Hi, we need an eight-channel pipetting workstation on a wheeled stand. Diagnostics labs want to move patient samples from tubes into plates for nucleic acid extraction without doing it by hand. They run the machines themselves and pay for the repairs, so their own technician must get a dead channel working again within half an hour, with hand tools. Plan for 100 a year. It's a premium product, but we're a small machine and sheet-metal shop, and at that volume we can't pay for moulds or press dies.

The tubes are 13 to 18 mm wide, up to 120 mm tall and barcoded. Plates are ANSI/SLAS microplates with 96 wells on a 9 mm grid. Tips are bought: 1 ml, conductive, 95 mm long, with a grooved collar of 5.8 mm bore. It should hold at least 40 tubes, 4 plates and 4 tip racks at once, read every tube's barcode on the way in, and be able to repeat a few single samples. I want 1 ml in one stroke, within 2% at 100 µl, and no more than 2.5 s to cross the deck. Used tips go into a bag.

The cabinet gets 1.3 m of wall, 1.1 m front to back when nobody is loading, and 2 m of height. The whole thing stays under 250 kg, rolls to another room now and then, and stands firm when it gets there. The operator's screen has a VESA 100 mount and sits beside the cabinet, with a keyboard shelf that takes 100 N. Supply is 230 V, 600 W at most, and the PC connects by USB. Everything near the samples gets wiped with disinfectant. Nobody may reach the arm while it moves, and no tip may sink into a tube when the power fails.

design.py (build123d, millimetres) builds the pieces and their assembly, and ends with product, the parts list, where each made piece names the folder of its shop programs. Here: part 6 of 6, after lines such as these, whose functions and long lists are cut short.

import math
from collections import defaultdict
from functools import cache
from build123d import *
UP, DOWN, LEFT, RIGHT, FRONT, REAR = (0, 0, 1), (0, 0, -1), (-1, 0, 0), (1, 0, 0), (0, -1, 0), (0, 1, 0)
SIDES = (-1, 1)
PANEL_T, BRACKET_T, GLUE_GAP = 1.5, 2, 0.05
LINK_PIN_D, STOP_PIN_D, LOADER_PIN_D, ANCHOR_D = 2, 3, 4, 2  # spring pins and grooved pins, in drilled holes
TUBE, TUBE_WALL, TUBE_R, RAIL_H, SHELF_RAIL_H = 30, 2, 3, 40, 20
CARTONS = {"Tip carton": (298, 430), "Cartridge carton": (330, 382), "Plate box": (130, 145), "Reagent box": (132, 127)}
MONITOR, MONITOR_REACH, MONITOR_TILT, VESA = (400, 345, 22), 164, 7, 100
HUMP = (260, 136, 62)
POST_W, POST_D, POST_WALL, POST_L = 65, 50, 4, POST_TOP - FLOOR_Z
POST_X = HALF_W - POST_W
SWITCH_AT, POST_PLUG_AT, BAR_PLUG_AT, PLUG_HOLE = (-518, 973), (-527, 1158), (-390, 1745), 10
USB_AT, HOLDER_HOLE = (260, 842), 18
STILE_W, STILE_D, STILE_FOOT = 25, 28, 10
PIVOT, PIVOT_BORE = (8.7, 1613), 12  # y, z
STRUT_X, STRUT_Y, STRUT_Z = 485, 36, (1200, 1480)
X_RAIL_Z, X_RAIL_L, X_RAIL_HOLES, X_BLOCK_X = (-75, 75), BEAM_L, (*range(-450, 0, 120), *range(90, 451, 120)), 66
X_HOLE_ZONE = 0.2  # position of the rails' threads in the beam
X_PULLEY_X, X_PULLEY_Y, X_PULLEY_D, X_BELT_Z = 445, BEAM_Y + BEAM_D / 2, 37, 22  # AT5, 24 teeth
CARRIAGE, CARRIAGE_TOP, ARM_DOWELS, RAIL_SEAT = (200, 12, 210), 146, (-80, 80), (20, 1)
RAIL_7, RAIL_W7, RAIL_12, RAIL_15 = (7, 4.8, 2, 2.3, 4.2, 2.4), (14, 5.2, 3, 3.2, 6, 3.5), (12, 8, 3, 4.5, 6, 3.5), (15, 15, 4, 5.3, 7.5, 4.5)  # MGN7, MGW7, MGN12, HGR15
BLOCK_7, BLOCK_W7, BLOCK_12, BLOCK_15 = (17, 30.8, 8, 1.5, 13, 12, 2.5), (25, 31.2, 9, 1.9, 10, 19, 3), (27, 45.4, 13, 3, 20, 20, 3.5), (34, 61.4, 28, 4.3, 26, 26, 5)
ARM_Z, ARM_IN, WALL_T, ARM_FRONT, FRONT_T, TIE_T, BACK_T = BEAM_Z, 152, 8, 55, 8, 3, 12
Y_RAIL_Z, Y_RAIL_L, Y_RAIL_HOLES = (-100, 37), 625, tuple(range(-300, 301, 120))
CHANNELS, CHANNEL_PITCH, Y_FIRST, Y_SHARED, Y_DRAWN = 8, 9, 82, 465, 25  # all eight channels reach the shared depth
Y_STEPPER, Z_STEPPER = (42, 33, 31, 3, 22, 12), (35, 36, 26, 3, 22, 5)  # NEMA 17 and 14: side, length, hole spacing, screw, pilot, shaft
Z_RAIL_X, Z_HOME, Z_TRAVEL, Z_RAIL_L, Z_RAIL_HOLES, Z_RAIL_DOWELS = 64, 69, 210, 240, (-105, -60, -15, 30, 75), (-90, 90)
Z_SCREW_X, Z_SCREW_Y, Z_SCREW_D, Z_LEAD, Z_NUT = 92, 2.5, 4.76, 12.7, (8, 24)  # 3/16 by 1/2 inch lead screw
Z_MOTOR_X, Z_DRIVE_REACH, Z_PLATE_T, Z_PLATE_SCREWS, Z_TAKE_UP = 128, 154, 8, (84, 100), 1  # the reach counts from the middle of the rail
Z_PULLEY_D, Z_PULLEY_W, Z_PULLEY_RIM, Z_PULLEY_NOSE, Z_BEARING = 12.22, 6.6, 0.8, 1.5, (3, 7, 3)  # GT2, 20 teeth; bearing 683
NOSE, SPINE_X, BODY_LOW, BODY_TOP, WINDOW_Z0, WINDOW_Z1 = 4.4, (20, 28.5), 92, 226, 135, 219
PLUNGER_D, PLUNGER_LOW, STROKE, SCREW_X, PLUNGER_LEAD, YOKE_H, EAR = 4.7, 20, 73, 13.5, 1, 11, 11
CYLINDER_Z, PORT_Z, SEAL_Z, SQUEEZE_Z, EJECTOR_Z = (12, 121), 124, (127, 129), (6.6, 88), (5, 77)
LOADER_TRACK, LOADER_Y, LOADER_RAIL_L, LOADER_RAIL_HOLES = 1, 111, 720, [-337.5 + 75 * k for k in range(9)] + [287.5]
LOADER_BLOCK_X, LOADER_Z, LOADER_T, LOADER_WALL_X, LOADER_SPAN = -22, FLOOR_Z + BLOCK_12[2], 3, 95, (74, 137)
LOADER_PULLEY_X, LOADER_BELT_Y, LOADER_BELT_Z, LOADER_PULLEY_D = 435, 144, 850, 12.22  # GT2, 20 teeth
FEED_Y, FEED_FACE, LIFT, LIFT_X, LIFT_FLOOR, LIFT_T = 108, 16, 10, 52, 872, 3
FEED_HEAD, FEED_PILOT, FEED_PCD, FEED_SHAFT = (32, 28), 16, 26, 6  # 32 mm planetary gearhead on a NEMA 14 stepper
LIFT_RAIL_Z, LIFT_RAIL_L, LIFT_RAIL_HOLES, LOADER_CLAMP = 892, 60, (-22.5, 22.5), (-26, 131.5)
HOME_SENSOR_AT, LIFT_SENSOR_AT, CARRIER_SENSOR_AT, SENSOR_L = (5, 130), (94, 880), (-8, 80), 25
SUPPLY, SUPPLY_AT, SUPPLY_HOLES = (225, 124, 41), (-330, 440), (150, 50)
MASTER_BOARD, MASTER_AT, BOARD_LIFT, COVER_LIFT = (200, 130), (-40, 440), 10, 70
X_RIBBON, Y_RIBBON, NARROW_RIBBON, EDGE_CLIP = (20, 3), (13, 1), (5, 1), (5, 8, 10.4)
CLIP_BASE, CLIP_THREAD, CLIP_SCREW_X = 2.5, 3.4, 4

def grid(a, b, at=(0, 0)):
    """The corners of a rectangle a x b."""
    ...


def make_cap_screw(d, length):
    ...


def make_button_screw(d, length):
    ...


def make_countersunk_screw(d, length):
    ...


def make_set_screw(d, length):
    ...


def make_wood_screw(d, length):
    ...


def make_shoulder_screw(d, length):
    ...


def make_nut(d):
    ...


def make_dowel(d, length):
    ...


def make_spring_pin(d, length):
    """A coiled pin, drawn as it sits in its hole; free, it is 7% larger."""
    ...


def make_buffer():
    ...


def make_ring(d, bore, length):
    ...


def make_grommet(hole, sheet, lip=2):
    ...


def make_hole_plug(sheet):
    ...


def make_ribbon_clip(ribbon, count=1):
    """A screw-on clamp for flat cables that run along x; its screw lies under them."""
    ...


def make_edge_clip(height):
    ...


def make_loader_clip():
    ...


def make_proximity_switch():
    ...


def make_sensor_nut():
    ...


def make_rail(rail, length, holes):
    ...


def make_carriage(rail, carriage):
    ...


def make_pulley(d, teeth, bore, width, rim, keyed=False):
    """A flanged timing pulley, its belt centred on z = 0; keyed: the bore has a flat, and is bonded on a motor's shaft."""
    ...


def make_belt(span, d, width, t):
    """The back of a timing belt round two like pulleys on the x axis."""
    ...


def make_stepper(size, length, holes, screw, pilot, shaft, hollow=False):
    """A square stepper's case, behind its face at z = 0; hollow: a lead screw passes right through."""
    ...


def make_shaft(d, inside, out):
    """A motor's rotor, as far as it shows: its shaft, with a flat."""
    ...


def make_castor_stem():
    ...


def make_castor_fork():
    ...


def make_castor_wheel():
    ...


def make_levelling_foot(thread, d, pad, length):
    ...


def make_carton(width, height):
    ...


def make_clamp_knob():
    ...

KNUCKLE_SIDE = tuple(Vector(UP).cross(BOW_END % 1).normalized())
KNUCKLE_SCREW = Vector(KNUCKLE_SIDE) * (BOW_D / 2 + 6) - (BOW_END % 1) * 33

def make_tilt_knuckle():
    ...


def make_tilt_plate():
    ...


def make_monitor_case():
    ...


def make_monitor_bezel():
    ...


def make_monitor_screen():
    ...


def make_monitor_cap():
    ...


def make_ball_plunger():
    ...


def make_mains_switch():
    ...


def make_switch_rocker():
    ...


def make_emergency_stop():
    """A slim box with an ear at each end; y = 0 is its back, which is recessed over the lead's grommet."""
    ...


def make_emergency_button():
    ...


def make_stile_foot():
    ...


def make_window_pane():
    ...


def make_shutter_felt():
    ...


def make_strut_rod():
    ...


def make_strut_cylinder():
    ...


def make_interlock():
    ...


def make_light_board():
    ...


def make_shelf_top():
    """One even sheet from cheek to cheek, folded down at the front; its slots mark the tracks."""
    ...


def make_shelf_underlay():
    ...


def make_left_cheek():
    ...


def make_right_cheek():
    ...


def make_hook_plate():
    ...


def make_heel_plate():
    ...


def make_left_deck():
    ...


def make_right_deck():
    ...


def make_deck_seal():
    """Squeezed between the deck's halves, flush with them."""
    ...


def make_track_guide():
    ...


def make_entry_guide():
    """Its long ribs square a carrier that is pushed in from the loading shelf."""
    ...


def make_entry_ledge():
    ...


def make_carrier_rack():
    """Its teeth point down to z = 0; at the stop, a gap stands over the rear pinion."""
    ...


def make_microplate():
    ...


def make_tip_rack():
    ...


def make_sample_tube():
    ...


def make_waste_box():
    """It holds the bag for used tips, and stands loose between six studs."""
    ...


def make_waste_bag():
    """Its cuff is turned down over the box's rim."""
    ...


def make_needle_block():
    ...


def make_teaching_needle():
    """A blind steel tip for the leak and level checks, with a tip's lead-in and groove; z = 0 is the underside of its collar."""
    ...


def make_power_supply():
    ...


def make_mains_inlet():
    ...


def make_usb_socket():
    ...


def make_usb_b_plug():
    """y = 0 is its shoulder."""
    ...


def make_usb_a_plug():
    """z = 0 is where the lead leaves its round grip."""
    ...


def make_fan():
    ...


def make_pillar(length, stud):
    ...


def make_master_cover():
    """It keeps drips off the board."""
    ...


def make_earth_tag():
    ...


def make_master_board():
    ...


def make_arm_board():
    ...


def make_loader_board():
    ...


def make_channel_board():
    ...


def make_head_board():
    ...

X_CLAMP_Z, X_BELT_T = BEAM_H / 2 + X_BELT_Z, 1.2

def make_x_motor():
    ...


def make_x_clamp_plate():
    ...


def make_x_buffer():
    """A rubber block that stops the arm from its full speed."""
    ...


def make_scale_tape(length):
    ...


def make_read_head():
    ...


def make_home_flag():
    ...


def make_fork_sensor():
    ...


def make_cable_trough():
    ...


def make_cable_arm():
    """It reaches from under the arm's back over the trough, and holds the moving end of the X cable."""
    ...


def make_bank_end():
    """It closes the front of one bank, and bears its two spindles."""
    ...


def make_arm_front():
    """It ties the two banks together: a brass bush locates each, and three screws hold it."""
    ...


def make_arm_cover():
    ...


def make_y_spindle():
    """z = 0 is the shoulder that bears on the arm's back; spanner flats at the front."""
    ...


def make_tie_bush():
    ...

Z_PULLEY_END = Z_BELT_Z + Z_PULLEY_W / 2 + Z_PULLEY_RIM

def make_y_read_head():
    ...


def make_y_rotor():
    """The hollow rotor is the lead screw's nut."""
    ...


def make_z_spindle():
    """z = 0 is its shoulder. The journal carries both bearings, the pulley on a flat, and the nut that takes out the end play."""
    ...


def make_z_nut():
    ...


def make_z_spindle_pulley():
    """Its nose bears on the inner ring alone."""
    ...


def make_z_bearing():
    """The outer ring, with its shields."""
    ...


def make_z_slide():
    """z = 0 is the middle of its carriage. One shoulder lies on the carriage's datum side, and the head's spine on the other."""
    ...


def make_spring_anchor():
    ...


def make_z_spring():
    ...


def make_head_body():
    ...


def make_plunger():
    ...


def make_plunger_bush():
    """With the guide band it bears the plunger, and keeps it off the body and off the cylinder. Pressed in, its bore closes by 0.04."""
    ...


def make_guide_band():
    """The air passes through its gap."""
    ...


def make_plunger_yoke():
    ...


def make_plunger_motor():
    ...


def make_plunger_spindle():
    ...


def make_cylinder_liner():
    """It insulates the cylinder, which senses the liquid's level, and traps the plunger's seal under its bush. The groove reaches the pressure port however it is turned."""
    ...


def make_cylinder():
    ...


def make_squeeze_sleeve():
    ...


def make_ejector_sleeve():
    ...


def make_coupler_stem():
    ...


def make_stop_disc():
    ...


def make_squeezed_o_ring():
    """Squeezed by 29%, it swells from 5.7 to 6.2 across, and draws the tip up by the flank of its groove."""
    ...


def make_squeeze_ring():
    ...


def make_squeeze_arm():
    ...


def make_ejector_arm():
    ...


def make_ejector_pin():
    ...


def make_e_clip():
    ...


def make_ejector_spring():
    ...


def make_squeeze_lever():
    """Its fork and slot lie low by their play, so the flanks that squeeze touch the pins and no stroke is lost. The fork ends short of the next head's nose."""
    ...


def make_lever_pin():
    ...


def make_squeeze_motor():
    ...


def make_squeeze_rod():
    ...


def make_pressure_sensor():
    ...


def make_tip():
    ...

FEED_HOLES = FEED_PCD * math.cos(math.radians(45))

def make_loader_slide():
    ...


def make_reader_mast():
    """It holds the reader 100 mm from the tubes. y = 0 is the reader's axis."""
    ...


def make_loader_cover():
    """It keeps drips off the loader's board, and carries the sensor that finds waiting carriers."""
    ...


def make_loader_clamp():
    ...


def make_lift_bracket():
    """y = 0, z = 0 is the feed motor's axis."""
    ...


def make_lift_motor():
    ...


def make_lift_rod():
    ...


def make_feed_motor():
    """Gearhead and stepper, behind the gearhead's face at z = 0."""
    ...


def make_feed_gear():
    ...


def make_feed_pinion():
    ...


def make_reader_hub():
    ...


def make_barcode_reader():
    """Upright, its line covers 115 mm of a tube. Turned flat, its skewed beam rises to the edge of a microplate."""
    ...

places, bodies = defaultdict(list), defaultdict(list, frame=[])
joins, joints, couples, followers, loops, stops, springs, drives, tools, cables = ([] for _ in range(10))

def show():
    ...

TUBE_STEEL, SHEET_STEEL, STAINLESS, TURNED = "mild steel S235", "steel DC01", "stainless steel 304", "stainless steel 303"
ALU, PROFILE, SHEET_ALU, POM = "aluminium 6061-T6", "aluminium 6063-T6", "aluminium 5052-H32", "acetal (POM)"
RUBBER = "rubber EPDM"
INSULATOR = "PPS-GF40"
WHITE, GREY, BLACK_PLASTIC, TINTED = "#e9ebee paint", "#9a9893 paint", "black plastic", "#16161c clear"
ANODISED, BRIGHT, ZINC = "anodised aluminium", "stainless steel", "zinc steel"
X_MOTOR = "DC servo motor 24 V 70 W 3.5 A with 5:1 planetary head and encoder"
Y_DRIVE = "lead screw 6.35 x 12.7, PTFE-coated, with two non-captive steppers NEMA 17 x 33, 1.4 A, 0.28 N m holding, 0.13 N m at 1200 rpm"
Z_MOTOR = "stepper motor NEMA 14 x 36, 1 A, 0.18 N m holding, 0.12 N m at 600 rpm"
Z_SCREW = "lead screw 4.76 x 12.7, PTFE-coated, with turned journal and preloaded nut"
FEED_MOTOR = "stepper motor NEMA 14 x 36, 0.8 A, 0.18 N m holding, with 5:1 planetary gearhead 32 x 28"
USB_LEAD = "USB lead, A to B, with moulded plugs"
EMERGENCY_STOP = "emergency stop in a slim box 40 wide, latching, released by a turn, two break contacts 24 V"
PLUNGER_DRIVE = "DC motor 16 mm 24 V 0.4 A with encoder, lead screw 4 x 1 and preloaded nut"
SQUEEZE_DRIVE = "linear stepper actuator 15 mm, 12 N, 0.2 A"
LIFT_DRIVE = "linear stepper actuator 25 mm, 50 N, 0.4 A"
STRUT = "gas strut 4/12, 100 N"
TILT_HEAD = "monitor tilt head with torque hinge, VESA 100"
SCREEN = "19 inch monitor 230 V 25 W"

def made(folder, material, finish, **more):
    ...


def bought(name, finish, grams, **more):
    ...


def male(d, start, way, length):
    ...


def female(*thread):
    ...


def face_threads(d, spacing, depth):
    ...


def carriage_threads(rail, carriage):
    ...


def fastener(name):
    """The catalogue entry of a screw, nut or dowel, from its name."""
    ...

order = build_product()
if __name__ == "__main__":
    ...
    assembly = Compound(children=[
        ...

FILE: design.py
        *[at * make_z_slide() for at in places["Z slide"]],  # Z slide
        *[at * make_head_body() for at in places["Head body"]],  # Head body
        *[at * make_loader_clamp() for at in places["Loader clamp"]],  # Loader clamp
        *[at * make_reader_mast() for at in places["Reader mast"]],  # Reader mast
        *[at * make_loader_cover() for at in places["Loader cover"]],  # Loader cover
        *[at * make_master_cover() for at in places["Master cover"]],  # Master cover
        *[at * make_cable_arm() for at in places["Cable arm"]],  # Cable arm
        *[at * make_reader_hub() for at in places["Reader hub"]],  # Reader hub
        *[at * make_arm_front() for at in places["Arm front"]],  # Arm front
        *[at * make_bank_end() for at in places["Bank end"]],  # Bank end
        *[at * make_left_cheek() for at in places["Left cheek"]],  # Left cheek
        *[at * make_right_cheek() for at in places["Right cheek"]],  # Right cheek
        *[at * make_arm_cover() for at in places["Arm cover"]],  # Arm cover
        *[at * make_cable_trough() for at in places["Cable trough"]],  # Cable trough
        *[at * make_loader_slide() for at in places["Loader slide"]],  # Loader slide
        *[at * make_lift_bracket() for at in places["Lift bracket"]],  # Lift bracket
        *[at * make_left_deck() for at in places["Left deck"]],  # Left deck
        *[at * make_right_deck() for at in places["Right deck"]],  # Right deck
        *[at * make_waste_box() for at in places["Waste box"]],  # Waste box
        *[at * make_waste_bag() for at in places["Waste bag"]],  # Waste bag
        *[at * make_deck_seal() for at in places["Deck seal"]],  # Deck seal
        *[at * make_home_flag() for at in places["Home flag"]],  # Home flag
        *[at * make_hook_plate() for at in places["Hook plate"]],  # Hook plate
        *[at * make_heel_plate() for at in places["Heel plate"]],  # Heel plate
        *[at * make_squeeze_lever() for at in places["Squeeze lever"]],  # Squeeze lever
        *[at * make_cylinder() for at in places["Cylinder"]],  # Cylinder
        *[at * make_squeeze_sleeve() for at in places["Squeeze sleeve"]],  # Squeeze sleeve
        *[at * make_ejector_sleeve() for at in places["Ejector sleeve"]],  # Ejector sleeve
        *[at * make_plunger_yoke() for at in places["Plunger yoke"]],  # Plunger yoke
        *[at * make_plunger() for at in places["Plunger"]],  # Plunger
        *[at * make_coupler_stem() for at in places["Coupler stem"]],  # Coupler stem
        *[at * make_stop_disc() for at in places["Stop disc"]],  # Stop disc
        *[at * make_squeeze_ring() for at in places["Squeeze ring"]],  # Squeeze ring
        *[at * make_ejector_pin() for at in places["Ejector pin"]],  # Ejector pin
        *[at * make_teaching_needle() for at in places["Teaching needle"]],  # Teaching needle
        *[at * make_cylinder_liner() for at in places["Cylinder liner"]],  # Cylinder liner
        *[at * make_squeeze_arm() for at in places["Squeeze arm"]],  # Squeeze arm
        *[at * make_ejector_arm() for at in places["Ejector arm"]],  # Ejector arm
        *[at * make_tie_bush() for at in places["Tie bush"]],  # Tie bush
        *[at * make_lever_pin() for at in places["Lever pin"]],  # Lever pin
        *[at * make_window_pane() for at in places["Window pane"]],  # Window pane
        *[at * make_stile_foot() for at in places["Stile foot"]],  # Stile foot
        *[at * make_shelf_top() for at in places["Shelf top"]],  # Shelf top
        *[at * make_shelf_underlay() for at in places["Shelf underlay"]],  # Shelf underlay
        *[at * make_track_guide() for at in places["Track guide"]],  # Track guide
        *[at * make_entry_guide() for at in places["Entry guide"]],  # Entry guide
        *[at * make_entry_ledge() for at in places["Entry ledge"]],  # Entry ledge
        *[at * make_needle_block() for at in places["Needle block"]],  # Needle block
        *[at * make_z_spring() for at in places["Z spring"]],  # Z spring
        *[at * make_ejector_spring() for at in places["Ejector spring"]],  # Ejector spring
        *[at * make_master_board() for at in places["Master board"]],  # Master board
        *[at * make_arm_board() for at in places["Arm board"]],  # Arm board
        *[at * make_loader_board() for at in places["Loader board"]],  # Loader board
        *[at * make_channel_board() for at in places["Channel board"]],  # Channel board
        *[at * make_head_board() for at in places["Head board"]],  # Head board
        *[at * make_light_board() for at in places["Light board"]],  # Light board
        *[at * make_castor_stem() for at in places["Castor stem"]],  # Castor stem
        *[at * make_castor_fork() for at in places["Castor fork"]],  # Castor fork
        *[at * make_castor_wheel() for at in places["Castor wheel"]],  # Castor wheel
        *[at * make_levelling_foot(16, 48, 14, 140) for at in places["Stand foot"]],  # Stand foot
        *[at * make_levelling_foot(10, 40, 12, 44) for at in places["Cabinet foot"]],  # Cabinet foot
        *[at * make_clamp_knob() for at in places["Clamp knob"]],  # Clamp knob
        *[at * make_nut(6) for at in places["Weld nut"]],  # Weld nut
        *[at * make_tilt_knuckle() for at in places["Tilt knuckle"]],  # Tilt knuckle
        *[at * make_tilt_plate() for at in places["Tilt plate"]],  # Tilt plate
        *[at * make_monitor_case() for at in places["Monitor case"]],  # Monitor case
        *[at * make_monitor_bezel() for at in places["Monitor bezel"]],  # Monitor bezel
        *[at * make_monitor_screen() for at in places["Monitor screen"]],  # Monitor screen
        *[at * make_monitor_cap() for at in places["Monitor cap"]],  # Monitor cap
        *[at * make_carton(*CARTONS["Tip carton"]) for at in places["Tip carton"]],  # Tip carton
        *[at * make_carton(*CARTONS["Cartridge carton"]) for at in places["Cartridge carton"]],  # Cartridge carton
        *[at * make_carton(*CARTONS["Plate box"]) for at in places["Plate box"]],  # Plate box
        *[at * make_carton(*CARTONS["Reagent box"]) for at in places["Reagent box"]],  # Reagent box
        *[at * make_mains_switch() for at in places["Mains switch"]],  # Mains switch
        *[at * make_switch_rocker() for at in places["Switch rocker"]],  # Switch rocker
        *[at * make_emergency_stop() for at in places["Emergency stop"]],  # Emergency stop
        *[at * make_emergency_button() for at in places["Emergency button"]],  # Emergency button
        *[at * make_interlock() for at in places["Interlock switch"]],  # Interlock switch
        *[at * make_interlock() for at in places["Interlock magnet"]],  # Interlock magnet
        *[at * make_ring(26, 4, 8) for at in places["Shutter magnet"]],  # Shutter magnet
        *[at * make_strut_rod() for at in places["Strut rod"]],  # Strut rod
        *[at * make_strut_cylinder() for at in places["Strut cylinder"]],  # Strut cylinder
        *[at * make_ring(10, 6.2, POST_X - STRUT_X - 4) for at in places["Strut spacer"]],  # Strut spacer
        *[at * make_ring(14, 8.1, 4.8) for at in places["Pivot spacer"]],  # Pivot spacer
        *[at * make_ring(PIVOT_BORE + 0.04, 8.04, STILE_W) for at in places["Pivot bush"]],  # Pivot bush
        *[at * make_shutter_felt() for at in places["Shutter felt"]],  # Shutter felt
        *[at * make_grommet(HOLDER_HOLE, PANEL_T) for at in places["Plug holder"]],  # Plug holder
        *[at * make_ring(6, 3.2, 4) for at in places["Board spacer"]],  # Board spacer
        *[at * make_pillar(BOARD_LIFT, 5) for at in places["Board pillar"]],  # Board pillar
        *[at * make_pillar(COVER_LIFT, 6) for at in places["Cover pillar"]],  # Cover pillar
        *[at * make_ribbon_clip(X_RIBBON) for at in places["Bus clip"]],  # Bus clip
        *[at * make_ribbon_clip(Y_RIBBON) for at in places["Ribbon clip"]],  # Ribbon clip
        *[at * make_ribbon_clip(Y_RIBBON, CHANNELS // 2) for at in places["Trough clip"]],  # Trough clip
        *[at * make_edge_clip(EDGE_CLIP[2]) for at in places["Edge clip"]],  # Edge clip
        *[at * make_edge_clip(12.8) for at in places["Head clip"]],  # Head clip
        *[at * make_loader_clip() for at in places["Loader clip"]],  # Loader clip
        *[at * make_hole_plug(POST_WALL) for at in places["Post plug"]],  # Post plug
        *[at * make_hole_plug(TUBE_WALL) for at in places["Bar plug"]],  # Bar plug
        *[at * make_earth_tag() for at in places["Earth tag"]],  # Earth tag
        *[at * make_power_supply() for at in places["Power supply"]],  # Power supply
        *[at * make_mains_inlet() for at in places["Mains inlet"]],  # Mains inlet
        *[at * make_usb_socket() for at in places["USB socket"]],  # USB socket
        *[at * make_usb_b_plug() for at in places["USB plug B"]],  # USB plug B
        *[at * make_usb_a_plug() for at in places["USB plug A"]],  # USB plug A
        *[at * make_fan() for at in places["Fan"]],  # Fan
        *[at * make_rail(RAIL_15, X_RAIL_L, tuple(X_RAIL_HOLES)) for at in places["X rail"]],  # X rail
        *[at * make_carriage(RAIL_15, BLOCK_15) for at in places["X block"]],  # X block
        *[at * make_rail(RAIL_W7, Y_RAIL_L, tuple(Y_RAIL_HOLES)) for at in places["Y rail"]],  # Y rail
        *[at * make_carriage(RAIL_W7, BLOCK_W7) for at in places["Y carriage"]],  # Y carriage
        *[at * make_rail(RAIL_7, Z_RAIL_L, Z_RAIL_HOLES) for at in places["Z rail"]],  # Z rail
        *[at * make_carriage(RAIL_7, BLOCK_7) for at in places["Z carriage"]],  # Z carriage
        *[at * make_rail(RAIL_12, LOADER_RAIL_L, tuple(LOADER_RAIL_HOLES)) for at in places["Loader rail"]],  # Loader rail
        *[at * make_carriage(RAIL_12, BLOCK_12) for at in places["Loader carriage"]],  # Loader carriage
        *[at * make_rail(RAIL_7, LIFT_RAIL_L, LIFT_RAIL_HOLES) for at in places["Lift rail"]],  # Lift rail
        *[at * make_carriage(RAIL_7, BLOCK_7) for at in places["Lift carriage"]],  # Lift carriage
        *[at * make_x_motor() for at in places["X motor"]],  # X motor
        *[at * make_shaft(8, 30, 25) for at in places["X motor shaft"]],  # X motor shaft
        *[at * make_pulley(X_PULLEY_D, 24, 8, 11, 1, True) for at in places["X pulley"]],  # X pulley
        *[at * make_pulley(X_PULLEY_D, 24, 14.06, 11, 1) for at in places["X idler"]],  # X idler
        *[at * make_ring(14, 8, 20) for at in places["X idler race"]],  # X idler race
        *[at * make_belt(2 * X_PULLEY_X, X_PULLEY_D, 10, X_BELT_T) for at in places["X belt"]],  # X belt
        *[at * make_x_clamp_plate() for at in places["X clamp plate"]],  # X clamp plate
        *[at * make_scale_tape(840) for at in places["Scale tape"]],  # Scale tape
        *[at * make_scale_tape(610) for at in places["Y scale tape"]],  # Y scale tape
        *[at * make_y_read_head() for at in places["Y read head"]],  # Y read head
        *[at * make_read_head() for at in places["Read head"]],  # Read head
        *[at * make_fork_sensor() for at in places["Fork sensor"]],  # Fork sensor

        *[at * make_y_spindle() for at in places["Y spindle"]],  # Y spindle
        *[at * make_stepper(*Y_STEPPER, hollow=True) for at in places["Y stator"]],  # Y stator
        *[at * make_y_rotor() for at in places["Y rotor"]],  # Y rotor
        *[at * make_stepper(*Z_STEPPER) for at in places["Z motor"]],  # Z motor
        *[at * make_shaft(Z_STEPPER[5], 30, 19) for at in places["Z motor shaft"]],  # Z motor shaft
        *[at * make_z_spindle() for at in places["Z spindle"]],  # Z spindle
        *[at * make_z_nut() for at in places["Z nut"]],  # Z nut
        *[at * make_z_bearing() for at in places["Z bearing"]],  # Z bearing
        *[at * make_ring(4.3, Z_BEARING[0], Z_BEARING[2]) for at in places["Z bearing race"]],  # Z bearing race
        *[at * make_pulley(Z_PULLEY_D, 20, Z_STEPPER[5], Z_PULLEY_W, Z_PULLEY_RIM, True) for at in places["Z pulley"]],  # Z pulley
        *[at * make_z_spindle_pulley() for at in places["Z spindle pulley"]],  # Z spindle pulley
        *[at * make_belt(Z_MOTOR_X - Z_SCREW_X, Z_PULLEY_D, 6, 0.75) for at in places["Z belt"]],  # Z belt
        *[at * make_plunger_motor() for at in places["Plunger motor"]],  # Plunger motor
        *[at * make_plunger_spindle() for at in places["Plunger spindle"]],  # Plunger spindle
        *[at * make_ring(6, 4.06, YOKE_H - 2) for at in places["Plunger nut"]],  # Plunger nut
        *[at * make_ring(6.13, PLUNGER_D, SEAL_Z[1] - SEAL_Z[0]) for at in places["Plunger seal"]],  # Plunger seal
        *[at * make_plunger_bush() for at in places["Plunger bush"]],  # Plunger bush
        *[at * make_guide_band() for at in places["Guide band"]],  # Guide band
        *[at * make_squeezed_o_ring() for at in places["Tip O-ring"]],  # Tip O-ring
        *[at * make_squeeze_motor() for at in places["Squeeze motor"]],  # Squeeze motor
        *[at * make_squeeze_rod() for at in places["Squeeze rod"]],  # Squeeze rod
        *[at * make_pressure_sensor() for at in places["Pressure sensor"]],  # Pressure sensor
        *[at * make_tip() for at in places["Tip"]],  # Tip
        *[at * make_tip_rack() for at in places["Tip rack"]],  # Tip rack
        *[at * make_microplate() for at in places["Microplate"]],  # Microplate
        *[at * make_sample_tube() for at in places["Sample tube"]],  # Sample tube
        *[at * make_stepper(42, 40, 31, 3, 22, 5) for at in places["Loader motor"]],  # Loader motor
        *[at * make_shaft(5, 35, 19) for at in places["Loader motor shaft"]],  # Loader motor shaft
        *[at * make_feed_motor() for at in places["Feed motor"]],  # Feed motor
        *[at * make_shaft(FEED_SHAFT, 20, 16) for at in places["Feed motor shaft"]],  # Feed motor shaft
        *[at * make_stepper(20, 30, 16, 2, 15, 4) for at in places["Reader motor"]],  # Reader motor
        *[at * make_shaft(4, 25, 13) for at in places["Reader motor shaft"]],  # Reader motor shaft
        *[at * make_pulley(LOADER_PULLEY_D, 20, 5, 6.6, 0.8, True) for at in places["Loader pulley"]],  # Loader pulley
        *[at * make_pulley(LOADER_PULLEY_D, 20, 8.56, 6.6, 0.8) for at in places["Loader idler"]],  # Loader idler
        *[at * make_ring(8.5, 6, 16) for at in places["Loader idler race"]],  # Loader idler race
        *[at * make_belt(2 * LOADER_PULLEY_X, LOADER_PULLEY_D, 6, 0.75) for at in places["Loader belt"]],  # Loader belt
        *[at * make_lift_motor() for at in places["Lift motor"]],  # Lift motor
        *[at * make_lift_rod() for at in places["Lift rod"]],  # Lift rod
        *[at * make_feed_gear() for at in places["Feed gear"]],  # Feed gear
        *[at * make_feed_pinion() for at in places["Feed pinion"]],  # Feed pinion
        *[at * make_carrier_rack() for at in places["Carrier rack"]],  # Carrier rack
        *[at * make_dowel(6, 3) for at in places["Carrier magnet"]],  # Carrier magnet
        *[at * make_ball_plunger() for at in places["Ball plunger"]],  # Ball plunger
        *[at * make_proximity_switch() for at in places["Proximity switch"]],  # Proximity switch
        *[at * make_sensor_nut() for at in places["Sensor nut"]],  # Sensor nut
        *[at * make_barcode_reader() for at in places["Barcode reader"]],  # Barcode reader
        *[at * make_buffer() for at in places["Buffer"]],  # Buffer
        *[at * make_x_buffer() for at in places["X buffer"]],  # X buffer
        *[at * make_dowel(6, 3) for at in places["Home magnet"]],  # Home magnet
        *[at * make_e_clip() for at in places["E-clip"]],  # E-clip
        *[at * make_dowel(3, 12) for at in places["Clinch stud"]],  # Clinch stud
        *[at * make_wood_screw(4, 20) for at in places["Wood screw"]],  # Wood screw
        *[at * make_spring_pin(LINK_PIN_D, 10) for at in places["Link pin"]],  # Link pin
        *[at * make_spring_pin(STOP_PIN_D, 12) for at in places["Stop pin"]],  # Stop pin
        *[at * make_spring_pin(STOP_PIN_D, 20) for at in places["Reader stop pin"]],  # Reader stop pin
        *[at * make_spring_pin(LOADER_PIN_D, 16) for at in places["Loader stop pin"]],  # Loader stop pin
        *[at * make_grommet(30, PANEL_T) for at in places["Trough grommet"]],  # Trough grommet
        *[at * make_spring_anchor() for at in places["Spring anchor"]],  # Spring anchor
        *[at * make_ring(8, 4.3, 0.5) for at in places["Lock washer"]],  # Lock washer
        *[at * make_ring(10, 5.3, 0.6) for at in places["Bond washer"]],  # Bond washer
        *[at * make_grommet(18, 5, 0.6) for at in places["Post grommet"]],  # Post grommet
        *[at * make_grommet(7.5, 6, 0.6) for at in places["Lamp grommet"]],  # Lamp grommet
        *[at * make_grommet(PLUG_HOLE, POST_WALL, 0.6) for at in places["Stop grommet"]],  # Stop grommet
        *[at * make_countersunk_screw(5, 10) for at in places["Black screw"]],  # Black screw
        *[at * make_button_screw(3, 6) for at in places["Button screw M3x6"]],  # Button screw M3x6
        *[at * make_button_screw(3, 8) for at in places["Button screw M3x8"]],  # Button screw M3x8
        *[at * make_button_screw(3, 12) for at in places["Button screw M3x12"]],  # Button screw M3x12
        *[at * make_button_screw(4, 6) for at in places["Button screw M4x6"]],  # Button screw M4x6
        *[at * make_button_screw(4, 8) for at in places["Button screw M4x8"]],  # Button screw M4x8
        *[at * make_button_screw(4, 10) for at in places["Button screw M4x10"]],  # Button screw M4x10
        *[at * make_button_screw(4, 12) for at in places["Button screw M4x12"]],  # Button screw M4x12
        *[at * make_button_screw(4, 16) for at in places["Button screw M4x16"]],  # Button screw M4x16
        *[at * make_button_screw(5, 20) for at in places["Button screw M5x20"]],  # Button screw M5x20
        *[at * make_cap_screw(2, 4) for at in places["Cap screw M2x4"]],  # Cap screw M2x4
        *[at * make_cap_screw(2, 5) for at in places["Cap screw M2x5"]],  # Cap screw M2x5
        *[at * make_cap_screw(2, 6) for at in places["Cap screw M2x6"]],  # Cap screw M2x6
        *[at * make_cap_screw(2.5, 6) for at in places["Cap screw M2.5x6"]],  # Cap screw M2.5x6
        *[at * make_cap_screw(2.5, 10) for at in places["Cap screw M2.5x10"]],  # Cap screw M2.5x10
        *[at * make_cap_screw(3, 5) for at in places["Cap screw M3x5"]],  # Cap screw M3x5
        *[at * make_cap_screw(3, 6) for at in places["Cap screw M3x6"]],  # Cap screw M3x6
        *[at * make_cap_screw(3, 8) for at in places["Cap screw M3x8"]],  # Cap screw M3x8
        *[at * make_cap_screw(3, 12) for at in places["Cap screw M3x12"]],  # Cap screw M3x12
        *[at * make_cap_screw(3, 20) for at in places["Cap screw M3x20"]],  # Cap screw M3x20
        *[at * make_cap_screw(3, 25) for at in places["Cap screw M3x25"]],  # Cap screw M3x25
        *[at * make_cap_screw(4, 10) for at in places["Cap screw M4x10"]],  # Cap screw M4x10
        *[at * make_cap_screw(4, 12) for at in places["Cap screw M4x12"]],  # Cap screw M4x12
        *[at * make_cap_screw(4, 16) for at in places["Cap screw M4x16"]],  # Cap screw M4x16
        *[at * make_cap_screw(4, 6) for at in places["Cap screw M4x6"]],  # Cap screw M4x6
        *[at * make_cap_screw(5, 12) for at in places["Cap screw M5x12"]],  # Cap screw M5x12
        *[at * make_cap_screw(5, 16) for at in places["Cap screw M5x16"]],  # Cap screw M5x16
        *[at * make_cap_screw(5, 20) for at in places["Cap screw M5x20"]],  # Cap screw M5x20
        *[at * make_cap_screw(5, 25) for at in places["Cap screw M5x25"]],  # Cap screw M5x25
        *[at * make_cap_screw(5, 45) for at in places["Cap screw M5x45"]],  # Cap screw M5x45
        *[at * make_cap_screw(6, 16) for at in places["Cap screw M6x16"]],  # Cap screw M6x16
        *[at * make_cap_screw(6, 20) for at in places["Cap screw M6x20"]],  # Cap screw M6x20
        *[at * make_cap_screw(6, 25) for at in places["Cap screw M6x25"]],  # Cap screw M6x25
        *[at * make_cap_screw(8, 25) for at in places["Cap screw M8x25"]],  # Cap screw M8x25
        *[at * make_countersunk_screw(3, 6) for at in places["Countersunk screw M3x6"]],  # Countersunk screw M3x6
        *[at * make_countersunk_screw(3, 8) for at in places["Countersunk screw M3x8"]],  # Countersunk screw M3x8
        *[at * make_countersunk_screw(3, 10) for at in places["Countersunk screw M3x10"]],  # Countersunk screw M3x10
        *[at * make_countersunk_screw(3, 12) for at in places["Countersunk screw M3x12"]],  # Countersunk screw M3x12
        *[at * make_countersunk_screw(3, 16) for at in places["Countersunk screw M3x16"]],  # Countersunk screw M3x16
        *[at * make_countersunk_screw(3, 20) for at in places["Countersunk screw M3x20"]],  # Countersunk screw M3x20
        *[at * make_countersunk_screw(3, 35) for at in places["Countersunk screw M3x35"]],  # Countersunk screw M3x35
        *[at * make_countersunk_screw(4, 12) for at in places["Countersunk screw M4x12"]],  # Countersunk screw M4x12
        *[at * make_countersunk_screw(4, 16) for at in places["Countersunk screw M4x16"]],  # Countersunk screw M4x16
        *[at * make_countersunk_screw(4, 20) for at in places["Countersunk screw M4x20"]],  # Countersunk screw M4x20
        *[at * make_countersunk_screw(4, 25) for at in places["Countersunk screw M4x25"]],  # Countersunk screw M4x25
        *[at * make_dowel(6, 20) for at in places["Dowel 6x20"]],  # Dowel 6x20
        *[at * make_dowel(4, 16) for at in places["Dowel 4x16"]],  # Dowel 4x16
        *[at * make_dowel(3, 10) for at in places["Dowel 3x10"]],  # Dowel 3x10
        *[at * make_dowel(3, 6) for at in places["Dowel 3x6"]],  # Dowel 3x6
        *[at * make_nut(3) for at in places["Nut M3"]],  # Nut M3
        *[at * make_nut(4) for at in places["Nut M4"]],  # Nut M4
        *[at * make_nut(5) for at in places["Nut M5"]],  # Nut M5
        *[at * make_nut(10) for at in places["Nut M10"]],  # Nut M10
        *[at * make_nut(16) for at in places["Nut M16"]],  # Nut M16
        *[at * make_set_screw(3, 8) for at in places["Set screw M3x8"]],  # Set screw M3x8
        *[at * make_set_screw(6, 6) for at in places["Set screw M6x6"]],  # Set screw M6x6
        *[at * make_shoulder_screw(6, 8) for at in places["Shoulder screw 6x8"]],  # Shoulder screw 6x8
        *[at * make_shoulder_screw(6, 16) for at in places["Shoulder screw 6x16"]],  # Shoulder screw 6x16
        *[at * make_shoulder_screw(8, 20) for at in places["Shoulder screw 8x20"]],  # Shoulder screw 8x20
        *[at * make_shoulder_screw(8, 30) for at in places["Shoulder screw 8x30"]],  # Shoulder screw 8x30
    ])
    product = {
        "name": "Eight-channel pipetting workstation on a wheeled stand",
        "yearly": 100,
        "pieces": {
            **{name: fastener(name) for name in places if name.split()[-1][-1].isdigit()},
            "Stand leg": made("stand_leg", TUBE_STEEL, WHITE),
            "Stand post": made("stand_post", TUBE_STEEL, WHITE),
            "Long rail": made("long_rail", TUBE_STEEL, WHITE),
            "Cross rail": made("cross_rail", TUBE_STEEL, WHITE),
            "Short rail": made("short_rail", TUBE_STEEL, WHITE),
            "Shelf rail": made("shelf_rail", TUBE_STEEL, WHITE),
            "Castor plate": made("castor_plate", TUBE_STEEL, WHITE),
            "Jack sleeve": made("jack_sleeve", TUBE_STEEL, WHITE),
            "Post socket": made("post_socket", TUBE_STEEL, WHITE),
            "Socket lug": made("socket_lug", TUBE_STEEL, WHITE),
            "Shelf sleeve": made("shelf_sleeve", TUBE_STEEL, WHITE),
            "Shelf disc": made("shelf_disc", TUBE_STEEL, WHITE),
            "Cranked post": made("cranked_post", TUBE_STEEL, WHITE),
            "Monitor bow": made("monitor_bow", TUBE_STEEL, WHITE),
            "Low shelf": made("low_shelf", SHEET_STEEL, WHITE),
            "Side shelf": made("side_shelf", SHEET_STEEL, WHITE),
            "Rear panel": made("rear_panel", SHEET_STEEL, WHITE),
            "Stand top": made("stand_top", "MDF", "#ecebe2 paint"),
            "Post bush": made("post_bush", POM, BLACK_PLASTIC),
            "Front band": made("front_band", SHEET_STEEL, "#0c0c10 paint"),
            "Top bracket": made("top_bracket", PROFILE, "#3c3c3a paint"),
            "Corner cap": made("corner_cap", "PA12", "#4a4948 plastic"),
            "Front left post": made("front_left_post", PROFILE, GREY),
            "Front right post": made("front_right_post", PROFILE, GREY),
            "Rear left post": made("rear_left_post", PROFILE, GREY),
            "Rear right post": made("rear_right_post", PROFILE, GREY),
            "Side trim": made("side_trim", PROFILE, GREY),
            "Long trim": made("long_trim", PROFILE, WHITE),
            "Left stile": made("left_stile", PROFILE, WHITE),
            "Right stile": made("right_stile", PROFILE, WHITE),
            "Shutter handle": made("shutter_handle", PROFILE, WHITE),
            "Left panel": made("left_panel", SHEET_ALU, WHITE),
            "Right panel": made("right_panel", SHEET_ALU, WHITE),
            "Roof": made("roof", SHEET_ALU, WHITE),
            "Upper panel": made("upper_panel", SHEET_ALU, WHITE),
            "Middle panel": made("middle_panel", SHEET_ALU, WHITE),
            "Shutter": made("shutter", SHEET_ALU, WHITE),
            "Base plate": made("base_plate", ALU, GREY),
            "Top plate": made("top_plate", ALU, GREY),
            "Shelf bracket": made("shelf_bracket", ALU, GREY),
            "Top bar": made("top_bar", PROFILE, ANODISED),
            "Shelf bed": made("shelf_bed", PROFILE, ANODISED),
            "Front bearer": made("front_bearer", PROFILE, ANODISED),
            "Bearer": made("bearer", PROFILE, ANODISED),
            "X beam": made("x_beam", PROFILE, ANODISED),
            "Y trough": made("y_trough", PROFILE, ANODISED),
            "Plate carrier": made("plate_carrier", PROFILE, ANODISED),
            "Tip carrier": made("tip_carrier", PROFILE, ANODISED),
            "Tube carrier": made("tube_carrier", PROFILE, ANODISED),
            "Band post": made("band_post", ALU, ANODISED),
            "Sill": made("sill", ALU, ANODISED),
            "Hood bar": made("hood_bar", ALU, ANODISED),
            "Strut lug": made("strut_lug", ALU, ANODISED),
            "Carrier stop": made("carrier_stop", TUBE_STEEL, ZINC),
            "Beam plate": made("beam_plate", ALU, ANODISED),
            "X motor bracket": made("x_motor_bracket", ALU, ANODISED),
            "X idler plate": made("x_idler_plate", ALU, ANODISED),
            "X carriage": made("x_carriage", ALU, ANODISED),
            "X belt clamp": made("x_belt_clamp", ALU, ANODISED),
            "X stop": made("x_stop", ALU, ANODISED),
            "Arm back": made("arm_back", ALU, ANODISED),
            "Left arm wall": made("left_arm_wall", ALU, ANODISED),
            "Right arm wall": made("right_arm_wall", ALU, ANODISED),
            "Channel frame A": made("channel_frame_a", ALU, ANODISED),
            "Channel frame B": made("channel_frame_b", ALU, ANODISED),
            "Z drive plate": made("z_drive_plate", ALU, ANODISED),
            "Y slide": made("y_slide", ALU, ANODISED),
            "Z slide": made("z_slide", ALU, ANODISED),
            "Head body": made("head_body", ALU, ANODISED),
            "Loader clamp": made("loader_clamp", ALU, ANODISED),
            "Reader hub": made("reader_hub", ALU, ANODISED),
            "Arm front": made("arm_front", ALU, "black paint"),
            "Bank end": made("bank_end", ALU, "black paint"),
            "Left cheek": made("left_cheek", ALU, "black paint"),
            "Right cheek": made("right_cheek", ALU, "black paint"),
            "Arm cover": made("arm_cover", SHEET_ALU, ANODISED),
            "Cable trough": made("cable_trough", SHEET_ALU, ANODISED),
            "Loader slide": made("loader_slide", SHEET_ALU, ANODISED),
            "Lift bracket": made("lift_bracket", SHEET_STEEL, ZINC),
            "Reader mast": made("reader_mast", SHEET_ALU, ANODISED),
            "Loader cover": made("loader_cover", SHEET_ALU, ANODISED),
            "Master cover": made("master_cover", SHEET_ALU, ANODISED),
            "Cable arm": made("cable_arm", SHEET_ALU, ANODISED),
            "Left deck": made("left_deck", STAINLESS, BRIGHT),
            "Right deck": made("right_deck", STAINLESS, BRIGHT),
            "Waste box": made("waste_box", STAINLESS, BRIGHT),
            "Home flag": made("home_flag", STAINLESS, BRIGHT),
            "Hook plate": made("hook_plate", STAINLESS, BRIGHT),
            "Heel plate": made("heel_plate", STAINLESS, BRIGHT),
            "Squeeze lever": made("squeeze_lever", STAINLESS, BRIGHT),
            "Cylinder": made("cylinder", STAINLESS, BRIGHT),
            "Squeeze sleeve": made("squeeze_sleeve", STAINLESS, BRIGHT),
            "Ejector sleeve": made("ejector_sleeve", STAINLESS, BRIGHT),
            "Plunger yoke": made("plunger_yoke", INSULATOR, "#b8a888 plastic", threads=[female(3, (0, 0, 0), UP, YOKE_H)]),
            "Plunger": made("plunger", TURNED, BRIGHT, threads=[male(3, (0, 0, WINDOW_Z0 - PLUNGER_LOW + 1.2), UP, 5.8)]),
            "Coupler stem": made("coupler_stem", TURNED, BRIGHT, threads=[male(2.5, (0, 0, -2.6), UP, 3.1)]),
            "Stop disc": made("stop_disc", TURNED, BRIGHT, threads=[female(2.5, (0, 0, -3), UP, 4.8)]),
            "Squeeze ring": made("squeeze_ring", TURNED, BRIGHT),
            "Ejector pin": made("ejector_pin", TURNED, BRIGHT),
            "Teaching needle": made("teaching_needle", TURNED, BRIGHT),
            "Cylinder liner": made("cylinder_liner", INSULATOR, "#b8a888 plastic"),
            "Squeeze arm": made("squeeze_arm", INSULATOR, "#b8a888 plastic"),
            "Ejector arm": made("ejector_arm", INSULATOR, "#b8a888 plastic"),
            "Tie bush": made("tie_bush", "brass C360", "brass"),
            "Lever pin": made("lever_pin", "brass C360", "brass"),
            "Window pane": made("window_pane", "acrylic", TINTED),
            "Stile foot": made("stile_foot", POM, "white plastic"),
            "Shelf top": made("shelf_top", SHEET_ALU, ANODISED),
            "Shelf underlay": bought("self-adhesive rubber strip 35 x 2", "black rubber", 60, material=RUBBER),
            "Track guide": made("track_guide", POM, BLACK_PLASTIC),
            "Entry guide": made("entry_guide", POM, BLACK_PLASTIC),
            "Entry ledge": made("entry_ledge", ALU, ANODISED),
            "Needle block": made("needle_block", POM, BLACK_PLASTIC),
            "Plunger bush": made("plunger_bush", POM, "white plastic"),
            "Tube grip": made("tube_grip", RUBBER, "black rubber"),
            "Z spring": made("z_spring", "spring steel", "blackened steel"),
            "Ejector spring": made("ejector_spring", STAINLESS, BRIGHT),
            "Master board": made("master_board", "FR4", "green plastic"),
            "Arm board": made("arm_board", "FR4", "green plastic"),
            "Loader board": made("loader_board", "FR4", "green plastic"),
            "Channel board": made("channel_board", "FR4", "green plastic"),
            "Head board": made("head_board", "FR4", "green plastic"),
            "Light board": made("light_board", "FR4", "green plastic"),
            "Castor stem": bought("swivel castor 150 mm, M12 stem, 150 kg", ZINC, 150, threads=[male(12, (0, 0, 0), UP, 18)]),
            "Castor fork": bought("swivel castor 150 mm, M12 stem, 150 kg", ZINC, 550),
            "Castor wheel": bought("swivel castor 150 mm, M12 stem, 150 kg", "grey plastic", 450),
            "Stand foot": bought("levelling foot M16, 48 mm pad", ZINC, 300, threads=[male(16, (0, 0, 22), UP, 118)]),
            "Cabinet foot": bought("levelling foot M10, 40 mm rubber pad", BLACK_PLASTIC, 70, threads=[male(10, (0, 0, 17), UP, 27)]),
            "Clamp knob": bought("star knob M6 x 12", BLACK_PLASTIC, 15, threads=[male(6, (0, 0, 0), UP, 12)]),
            "Weld nut": bought("bare steel hexagon nut M6, to weld on", WHITE, 2.5, material=TUBE_STEEL, threads=[female(6, (0, 0, 0), UP, 5.2)]),
            "Tilt knuckle": bought(TILT_HEAD, "#cfcfc8 paint", 200, threads=[female(6, KNUCKLE_SCREW, -Vector(KNUCKLE_SIDE), 6)]),
            "Tilt plate": bought(TILT_HEAD, "#b4b4b0 paint", 350),
            "Monitor case": bought(SCREEN, "#c2c3c4 plastic", 2600, threads=[female(4, (HUMP[2], y, z), LEFT, 9) for y, z in grid(VESA, VESA)]),
            "Monitor bezel": bought(SCREEN, "#3a3a3c plastic", 200),
            "Monitor screen": bought(SCREEN, "#121216 plastic", 1200),
            "Monitor cap": bought(SCREEN, BLACK_PLASTIC, 60),
            "Tip carton": bought("tip carton of consumables", "#e6e4e0 paint", 2500, material="card", prop=True),
            "Cartridge carton": bought("cartridge carton of consumables", "#e6e4e0 paint", 2500, material="card", prop=True),
            "Plate box": bought("plate box of consumables", "#e6e4e0 paint", 500, material="card", prop=True),
            "Reagent box": bought("reagent box of consumables", "#e6e4e0 paint", 500, material="card", prop=True),
            "Mains switch": bought("lit rocker switch, two poles, 250 V 16 A", BLACK_PLASTIC, 12),
            "Switch rocker": bought("lit rocker switch, two poles, 250 V 16 A", "#1f7a45 plastic", 2),
            "Emergency stop": bought(EMERGENCY_STOP, "#f0c419 plastic", 90),
            "Emergency button": bought(EMERGENCY_STOP, "#c01818 plastic", 20),
            "Interlock switch": bought("magnetic safety switch with two contacts, 24 V 0.4 A, on within 10 mm", "#b02a20 plastic", 15),
            "Interlock magnet": bought("coded magnet for a safety switch", "#b02a20 plastic", 12),
            "Shutter magnet": bought("round coded magnet for a safety switch, 26 x 8, M4", "#b02a20 plastic", 14, threads=[female(4, (0, 0, 0), UP, 8)]),
            "Post plug": bought("blanking grommet 10 x 4", "#eceae4 rubber", 0.5, material="rubber"),
            "Bar plug": bought("blanking grommet 10 x 2", "#55565a rubber", 0.5, material="rubber"),
            "Deck seal": bought("silicone strip 3.6 x 3", "grey rubber", 8, material="silicone"),
            "Waste bag": bought("autoclavable waste bag, 8 l", "#e8e4d0 plastic", 25, material="PP", flexible=True),
            "Strut rod": bought(STRUT, "chrome", 30),
            "Strut cylinder": bought(STRUT, "black paint", 70),
            "Strut spacer": bought("steel spacer 6.2 x 10 x 8", ZINC, 3),
            "Pivot spacer": bought("nylon spacer 8 x 14 x 4.8", "white plastic", 0.6),
            "Pivot bush": bought("polymer plain bearing 8 x 12 x 25", "#55585c plastic", 2.2),
            "Shutter felt": bought("felt run channel 6 x 10", "grey felt", 6, material="felt"),
            "Plug holder": bought("grommet 14 x 18 for 1.5 mm sheet", "black rubber", 1.2, material="rubber"),
            "Board spacer": bought("nylon spacer 3.2 x 6 x 4", "white plastic", 0.1),
            "Board pillar": bought("hexagon pillar M3 x 10, male and female", "brass", 2, threads=[male(3, (0, 0, 0), DOWN, 5), female(3, (0, 0, BOARD_LIFT), DOWN, 7)]),
            "Cover pillar": bought("hexagon pillar M3 x 70, male and female", "brass", 15, threads=[male(3, (0, 0, 0), DOWN, 6), female(3, (0, 0, COVER_LIFT), DOWN, 7)]),
            "Bus clip": bought("screw-on flat cable clamp 20 x 3", "white plastic", 1.2, material="PA66"),
            "Ribbon clip": bought("screw-on flat cable clamp 13 x 1", "white plastic", 0.8, material="PA66"),
            "Trough clip": bought("screw-on flat cable clamp 13 x 4", "white plastic", 0.9, material="PA66"),
            "Edge clip": bought("upright flat cable clip with M2 insert, 10 high", "white plastic", 0.5, material="PA66", threads=[female(2, (0, 0, 0), UP, CLIP_THREAD)]),
            "Head clip": bought("upright flat cable clip with M2 insert, 13 high", "white plastic", 0.6, material="PA66", threads=[female(2, (0, 0, 0), UP, CLIP_THREAD)]),
            "Loader clip": bought("screw-on upright flat cable clamp, 16 x 20", "white plastic", 3.5, material="PA66"),
            "Earth tag": bought("ring terminal M4, 1.5 mm2", "brass", 1),
            "Power supply": bought("power supply 100-240 V to 24 V 25 A 600 W, with fan and thermal cut-out", ZINC, 1600, threads=[female(4, (x, y, 0), UP, 7) for x, y in grid(*SUPPLY_HOLES)]),
            "Mains inlet": bought("IEC C14 inlet 250 V 10 A with line filter and two fuses T6.3 A", BLACK_PLASTIC, 90),
            "USB socket": bought("USB type B panel socket", BLACK_PLASTIC, 15),
            "USB plug B": bought(USB_LEAD, BLACK_PLASTIC, 8),
            "USB plug A": bought(USB_LEAD, BLACK_PLASTIC, 8),
            "Fan": bought("fan 80 x 25, 24 V 2 W", BLACK_PLASTIC, 85, threads=[female(4, (x, y, 0), UP, 25) for x, y in grid(71.5, 71.5)]),
            "X rail": bought("linear ball guide size 15, 970 mm, two carriages", BRIGHT, 1410),
            "X block": bought("linear ball guide size 15, 970 mm, two carriages", BRIGHT, 180, threads=carriage_threads(RAIL_15, BLOCK_15)),
            "Y rail": bought("miniature ball guide MGW7C, 625 mm, two carriages", BRIGHT, 319),
            "Y carriage": bought("miniature ball guide MGW7C, 625 mm, two carriages", BRIGHT, 20, threads=carriage_threads(RAIL_W7, BLOCK_W7)),
            "Z rail": bought("miniature ball guide MGN7H, 240 mm", BRIGHT, 53),
            "Z carriage": bought("miniature ball guide MGN7H, 240 mm", BRIGHT, 15, threads=carriage_threads(RAIL_7, BLOCK_7)),
            "Loader rail": bought("miniature ball guide MGN12H, 720 mm", BRIGHT, 468),
            "Loader carriage": bought("miniature ball guide MGN12H, 720 mm", BRIGHT, 54, threads=carriage_threads(RAIL_12, BLOCK_12)),
            "Lift rail": bought("miniature ball guide MGN7H, 60 mm", BRIGHT, 13),
            "Lift carriage": bought("miniature ball guide MGN7H, 60 mm", BRIGHT, 15, threads=carriage_threads(RAIL_7, BLOCK_7)),
            "X motor": bought(X_MOTOR, "black paint", 1180, threads=face_threads(4, 25, 8)),
            "X motor shaft": bought(X_MOTOR, BRIGHT, 21),
            "X pulley": bought("timing pulley AT5, 24 teeth, D bore 8", ANODISED, 35),
            "X idler": bought("idler pulley AT5, 24 teeth, on two ball bearings", ANODISED, 35),
            "X idler race": bought("idler pulley AT5, 24 teeth, on two ball bearings", BRIGHT, 16),
            "X belt": bought("timing belt 10 AT5 1900, steel cord", "#d8d2bd rubber", 65, material="rubber"),
            "X clamp plate": bought("belt clamp plate AT5", ANODISED, 15),
            "Scale tape": bought("magnetic scale tape, 2 mm poles, self-adhesive", "#4a3c34 plastic", 50),
            "Read head": bought("magnetic read head 5 V, 0.01 mm", BLACK_PLASTIC, 25, threads=[female(3, (s * 10, 0, 0), REAR, 8) for s in SIDES]),
            "Y scale tape": bought("absolute magnetic scale tape, self-adhesive", "#4a3c34 plastic", 37),
            "Y read head": bought("absolute magnetic read head 3.3 V, SSI, 0.01 mm", BLACK_PLASTIC, 5),
            "Fork sensor": bought("fork light barrier 5 V", BLACK_PLASTIC, 4),
            "Y spindle": bought(Y_DRIVE, "#3c3c3c paint", 135, threads=[male(4, (0, 0, -BACK_T - 6), UP, 12)]),
            "Y stator": bought(Y_DRIVE, "black paint", 210, threads=face_threads(3, Y_STEPPER[2], 4.5)),
            "Y rotor": bought(Y_DRIVE, BRIGHT, 20),
            "Z motor": bought(Z_MOTOR, "black paint", 183, threads=face_threads(3, Z_STEPPER[2], 4.5)),
            "Z motor shaft": bought(Z_MOTOR, BRIGHT, 7),
            "Z spindle": bought(Z_SCREW, "#3c3c3c paint", 32, threads=[male(3, (0, 0, Z_PULLEY_END - 1), UP, 4.5)]),
            "Z nut": bought(Z_SCREW, BLACK_PLASTIC, 1),
            "Z bearing": {"bought": "BEARING 683"},
            "Z bearing race": {"bought": "BEARING 683"},
            "Z pulley": bought("timing pulley GT2, 20 teeth, D bore 5", ANODISED, 3),
            "Z spindle pulley": bought("timing pulley GT2, 20 teeth, D bore 3", ANODISED, 3),
            "Z belt": bought("timing belt GT2 112 x 6", "black rubber", 1, material="rubber"),
            "Plunger motor": bought(PLUNGER_DRIVE, BRIGHT, 48),
            "Plunger spindle": bought(PLUNGER_DRIVE, BRIGHT, 10),
            "Plunger nut": bought(PLUNGER_DRIVE, "brass", 1.2),
            "Plunger seal": bought("PTFE lip seal 4.7 x 6 x 2", "white plastic", 0.05, material="PTFE"),
            "Guide band": bought("PTFE guide tape 3 x 0.38, cut to length", "white plastic", 0.03, material="PTFE", flexible=True),
            "Tip O-ring": bought("conductive O-ring 2.8 x 1.4, EPDM 50 Shore A", "black rubber", 0.03, material=RUBBER),
            "Squeeze motor": bought(SQUEEZE_DRIVE, ZINC, 15),
            "Squeeze rod": bought(SQUEEZE_DRIVE, BRIGHT, 2),
            "Pressure sensor": bought("pressure sensor 70 mbar, 3.3 V", BLACK_PLASTIC, 0.3),
            "Tip": bought("conductive filter tip 1000 ul", BLACK_PLASTIC, 1, material="PP"),
            "Tip rack": bought("rack of filter tips 1000 ul", BLACK_PLASTIC, 130, material="PP", prop=True),
            "Microplate": bought("microplate, 96 wells", "white plastic", 45, material="PP", prop=True),
            "Sample tube": bought("sample tube 13 x 100", "clear", 5, material="PP", prop=True),
            "Loader motor": bought("stepper motor NEMA 17, 0.4 N m, 1.5 A", "black paint", 272, threads=face_threads(3, 31, 4.5)),
            "Loader motor shaft": bought("stepper motor NEMA 17, 0.4 N m, 1.5 A", BRIGHT, 8),
            "Feed motor": bought(FEED_MOTOR, "black paint", 345, threads=face_threads(3, FEED_HOLES, 6)),
            "Feed motor shaft": bought(FEED_MOTOR, BRIGHT, 8),
            "Reader motor": bought("stepper motor NEMA 8, 0.025 N m, 0.6 A", "black paint", 56, threads=face_threads(2, 16, 3)),
            "Reader motor shaft": bought("stepper motor NEMA 8, 0.025 N m, 0.6 A", BRIGHT, 4),
            "Loader pulley": bought("timing pulley GT2, 20 teeth, D bore 5", ANODISED, 3),
            "Loader idler": bought("idler pulley GT2, 20 teeth, on ball bearings", ANODISED, 3),
            "Loader idler race": bought("idler pulley GT2, 20 teeth, on ball bearings", BRIGHT, 3),
            "Loader belt": bought("timing belt GT2 1780 x 6", "black rubber", 15, material="rubber"),
            "Lift motor": bought(LIFT_DRIVE, ZINC, 60),
            "Lift rod": bought(LIFT_DRIVE, BRIGHT, 8, threads=[female(3, (0, 0, LIFT_FLOOR - LOADER_Z - LOADER_T), DOWN, 7)]),
            "Feed gear": bought("spur gear module 1, 50 teeth, bore 6, hub tapped M3", "brass", 82, material="brass C360", threads=[female(3, (10, 0, 5.5), LEFT, 7)]),
            "Feed pinion": bought("spur gear module 1, 20 teeth, bore 6", "white plastic", 2, material=POM),
            "Carrier rack": bought("polyamide rack module 1, 5 x 6, cut to length", "white plastic", 14, material="PA6"),
            "Carrier magnet": {"bought": "MAGNET 6x3"},
            "Ball plunger": bought("press-fit ball plunger 4 mm, 2.5 N", BRIGHT, 0.3),
            "Proximity switch": bought("inductive proximity switch M5 x 0.5, 24 V, NPN, 1.5 mm on all metals", BRIGHT, 3, threads=[{**male(5, (0, 0, 0), UP, SENSOR_L), "pitch": 0.5}]),
            "Sensor nut": bought("thin nut M5 x 0.5", BRIGHT, 0.4, threads=[{**female(5, (0, 0, 0), UP, 2.5), "pitch": 0.5}]),
            "Barcode reader": bought("barcode scan engine 5 V 0.3 A, 60 degree line skewed by 10 degrees, range 50 to 150 mm", BLACK_PLASTIC, 25, threads=[female(2.5, (0, s * 8, 0), UP, 6) for s in SIDES]),
            "Buffer": {"bought": "FOOT 10x3"},
            "X buffer": bought("rubber buffer block 30 x 20 x 15, 70 Shore A", "black rubber", 11, material="rubber NBR"),
            "Home magnet": {"bought": "MAGNET 6x3"},
            "E-clip": {"bought": "DIN6799 1.9"},
            "Clinch stud": {"bought": "STUD M3x12"},
            "Wood screw": bought("pan head chipboard screw 4 x 20", ZINC, 2, threads=[{**male(4, (0, 0, -1), DOWN, 19), "pitch": -1.8}]),
            "Link pin": bought("coiled spring pin ISO 8750, 2 x 10", "blackened steel", 0.16, material="spring steel"),
            "Stop pin": bought("coiled spring pin ISO 8750, 3 x 12", "blackened steel", 0.45, material="spring steel"),
            "Reader stop pin": bought("coiled spring pin ISO 8750, 3 x 20", "blackened steel", 0.7, material="spring steel"),
            "Loader stop pin": bought("coiled spring pin ISO 8750, 4 x 16", "blackened steel", 1, material="spring steel"),
            "Trough grommet": bought("grommet 26 x 30", "black rubber", 3, material="rubber"),
            "Spring anchor": bought("grooved spring anchor pin DIN 1469, 2 x 12", BRIGHT, 0.3),
            "Lock washer": bought("toothed lock washer DIN 6797 M4", ZINC, 0.15),
            "Bond washer": bought("toothed lock washer DIN 6797 M5", ZINC, 0.25),
            "Post grommet": bought("grommet 14 x 18", "black rubber", 1.5, material="rubber"),
            "Lamp grommet": bought("grommet 3.5 x 7.5", "black rubber", 0.4, material="rubber"),
            "Stop grommet": bought("grommet 6 x 10", "black rubber", 0.5, material="rubber"),
            "Black screw": {"bought": "ISO10642 M5x10", "finish": "blackened steel"},
        },
        "bodies": dict(bodies),
        "joins": joins,
        "joints": joints,
        "stops": stops,
        "loops": loops,
        "couples": couples,
        "followers": followers,
        "springs": springs,
        "drives": drives,
        "tools": tools,
        "carries": [{"on": ["Side shelf-1"], "newtons": 100}],
        "tolerances": {
            "X beam": {"datums": [[0, RAIL_SEAT[1], X_RAIL_Z[0]], [0, RAIL_SEAT[1] / 2, X_RAIL_Z[0] - RAIL_15[0] / 2]],
                       "features": [{"at": [x, 4, z], "d": RAIL_15[2], "position": X_HOLE_ZONE} for x in X_RAIL_HOLES for z in X_RAIL_Z]},
        },

        # Mains 230 V, 2.6 A, in sheathed leads: fused inlet, two-pole switch, supply. Earth to supply, base plate, deck panels, rear panel and the switch's post.
        # 24 V, 25 A from the supply to the master board, by a 23 A plug; 19.5 A at the peak. There it is shared among three fused rails:
        # Arm motors, 15.5 A: behind two 30 A relays in series, each held in by its own contacts of the emergency stop and of the hood's and the shutter's switch.
        #   The first precharges the rail through a resistor; both drop 0.3 s after a guard opens or the stop is pressed, when the drives have stopped; both are read back.
        #   X bridge 3.5 A, fused at 5 A; arm bus 12 A on doubled 10 A pins and 1 mm2 cores, fused at 15 A.
        # Loader motors, 3 A: behind a relay that the emergency stop and the hood's switch hold in, since carriers pass under the open shutter. No loader drive exceeds 60 N.
        # Master board: USB from the PC, X motor and its encoder, fork sensor, scale (over the arm bus), emergency stop, both switches, light boards, traverse stepper 1.5 A.
        # Arm board: 5 V for the read head; both rails and CAN to each channel, its motors fused at 2 A.
        # Channel board: Y stepper 1.4 A and Z stepper 1 A a phase. They run in turn; chopped, they take 0.9 or 0.5 A from the rail, and 0.1 A at rest.
        #   Y read head; 0.5 A to its head board.
        #   Without the motor rail a relay shorts the Z coils, so the spring only creeps the head up.
        # Head board: plunger motor 0.4 A and its encoder, squeeze stepper 0.2 A a phase, pressure, level, temperature and Z home sensors.
        # Loader board, fused at 2 A: lift 0.4 A, feed 0.8 A and swivel 0.6 A a phase; reader; traverse home, lift down and carrier sensors.
        # Plunger and swivel are zeroed at their stops before a run.
        "cables": cables,
        "order": order,
        "show": show(),
        # Mass: 135 kg for the instrument, 55 kg for the stand, and an estimate of 20 kg for side shelf, monitor and cartons.
        "spec": {"grams": 210000, "volts": 230, "watts": 600, "mates": [["Tilt plate-1", "VESA 100"]]},
    }
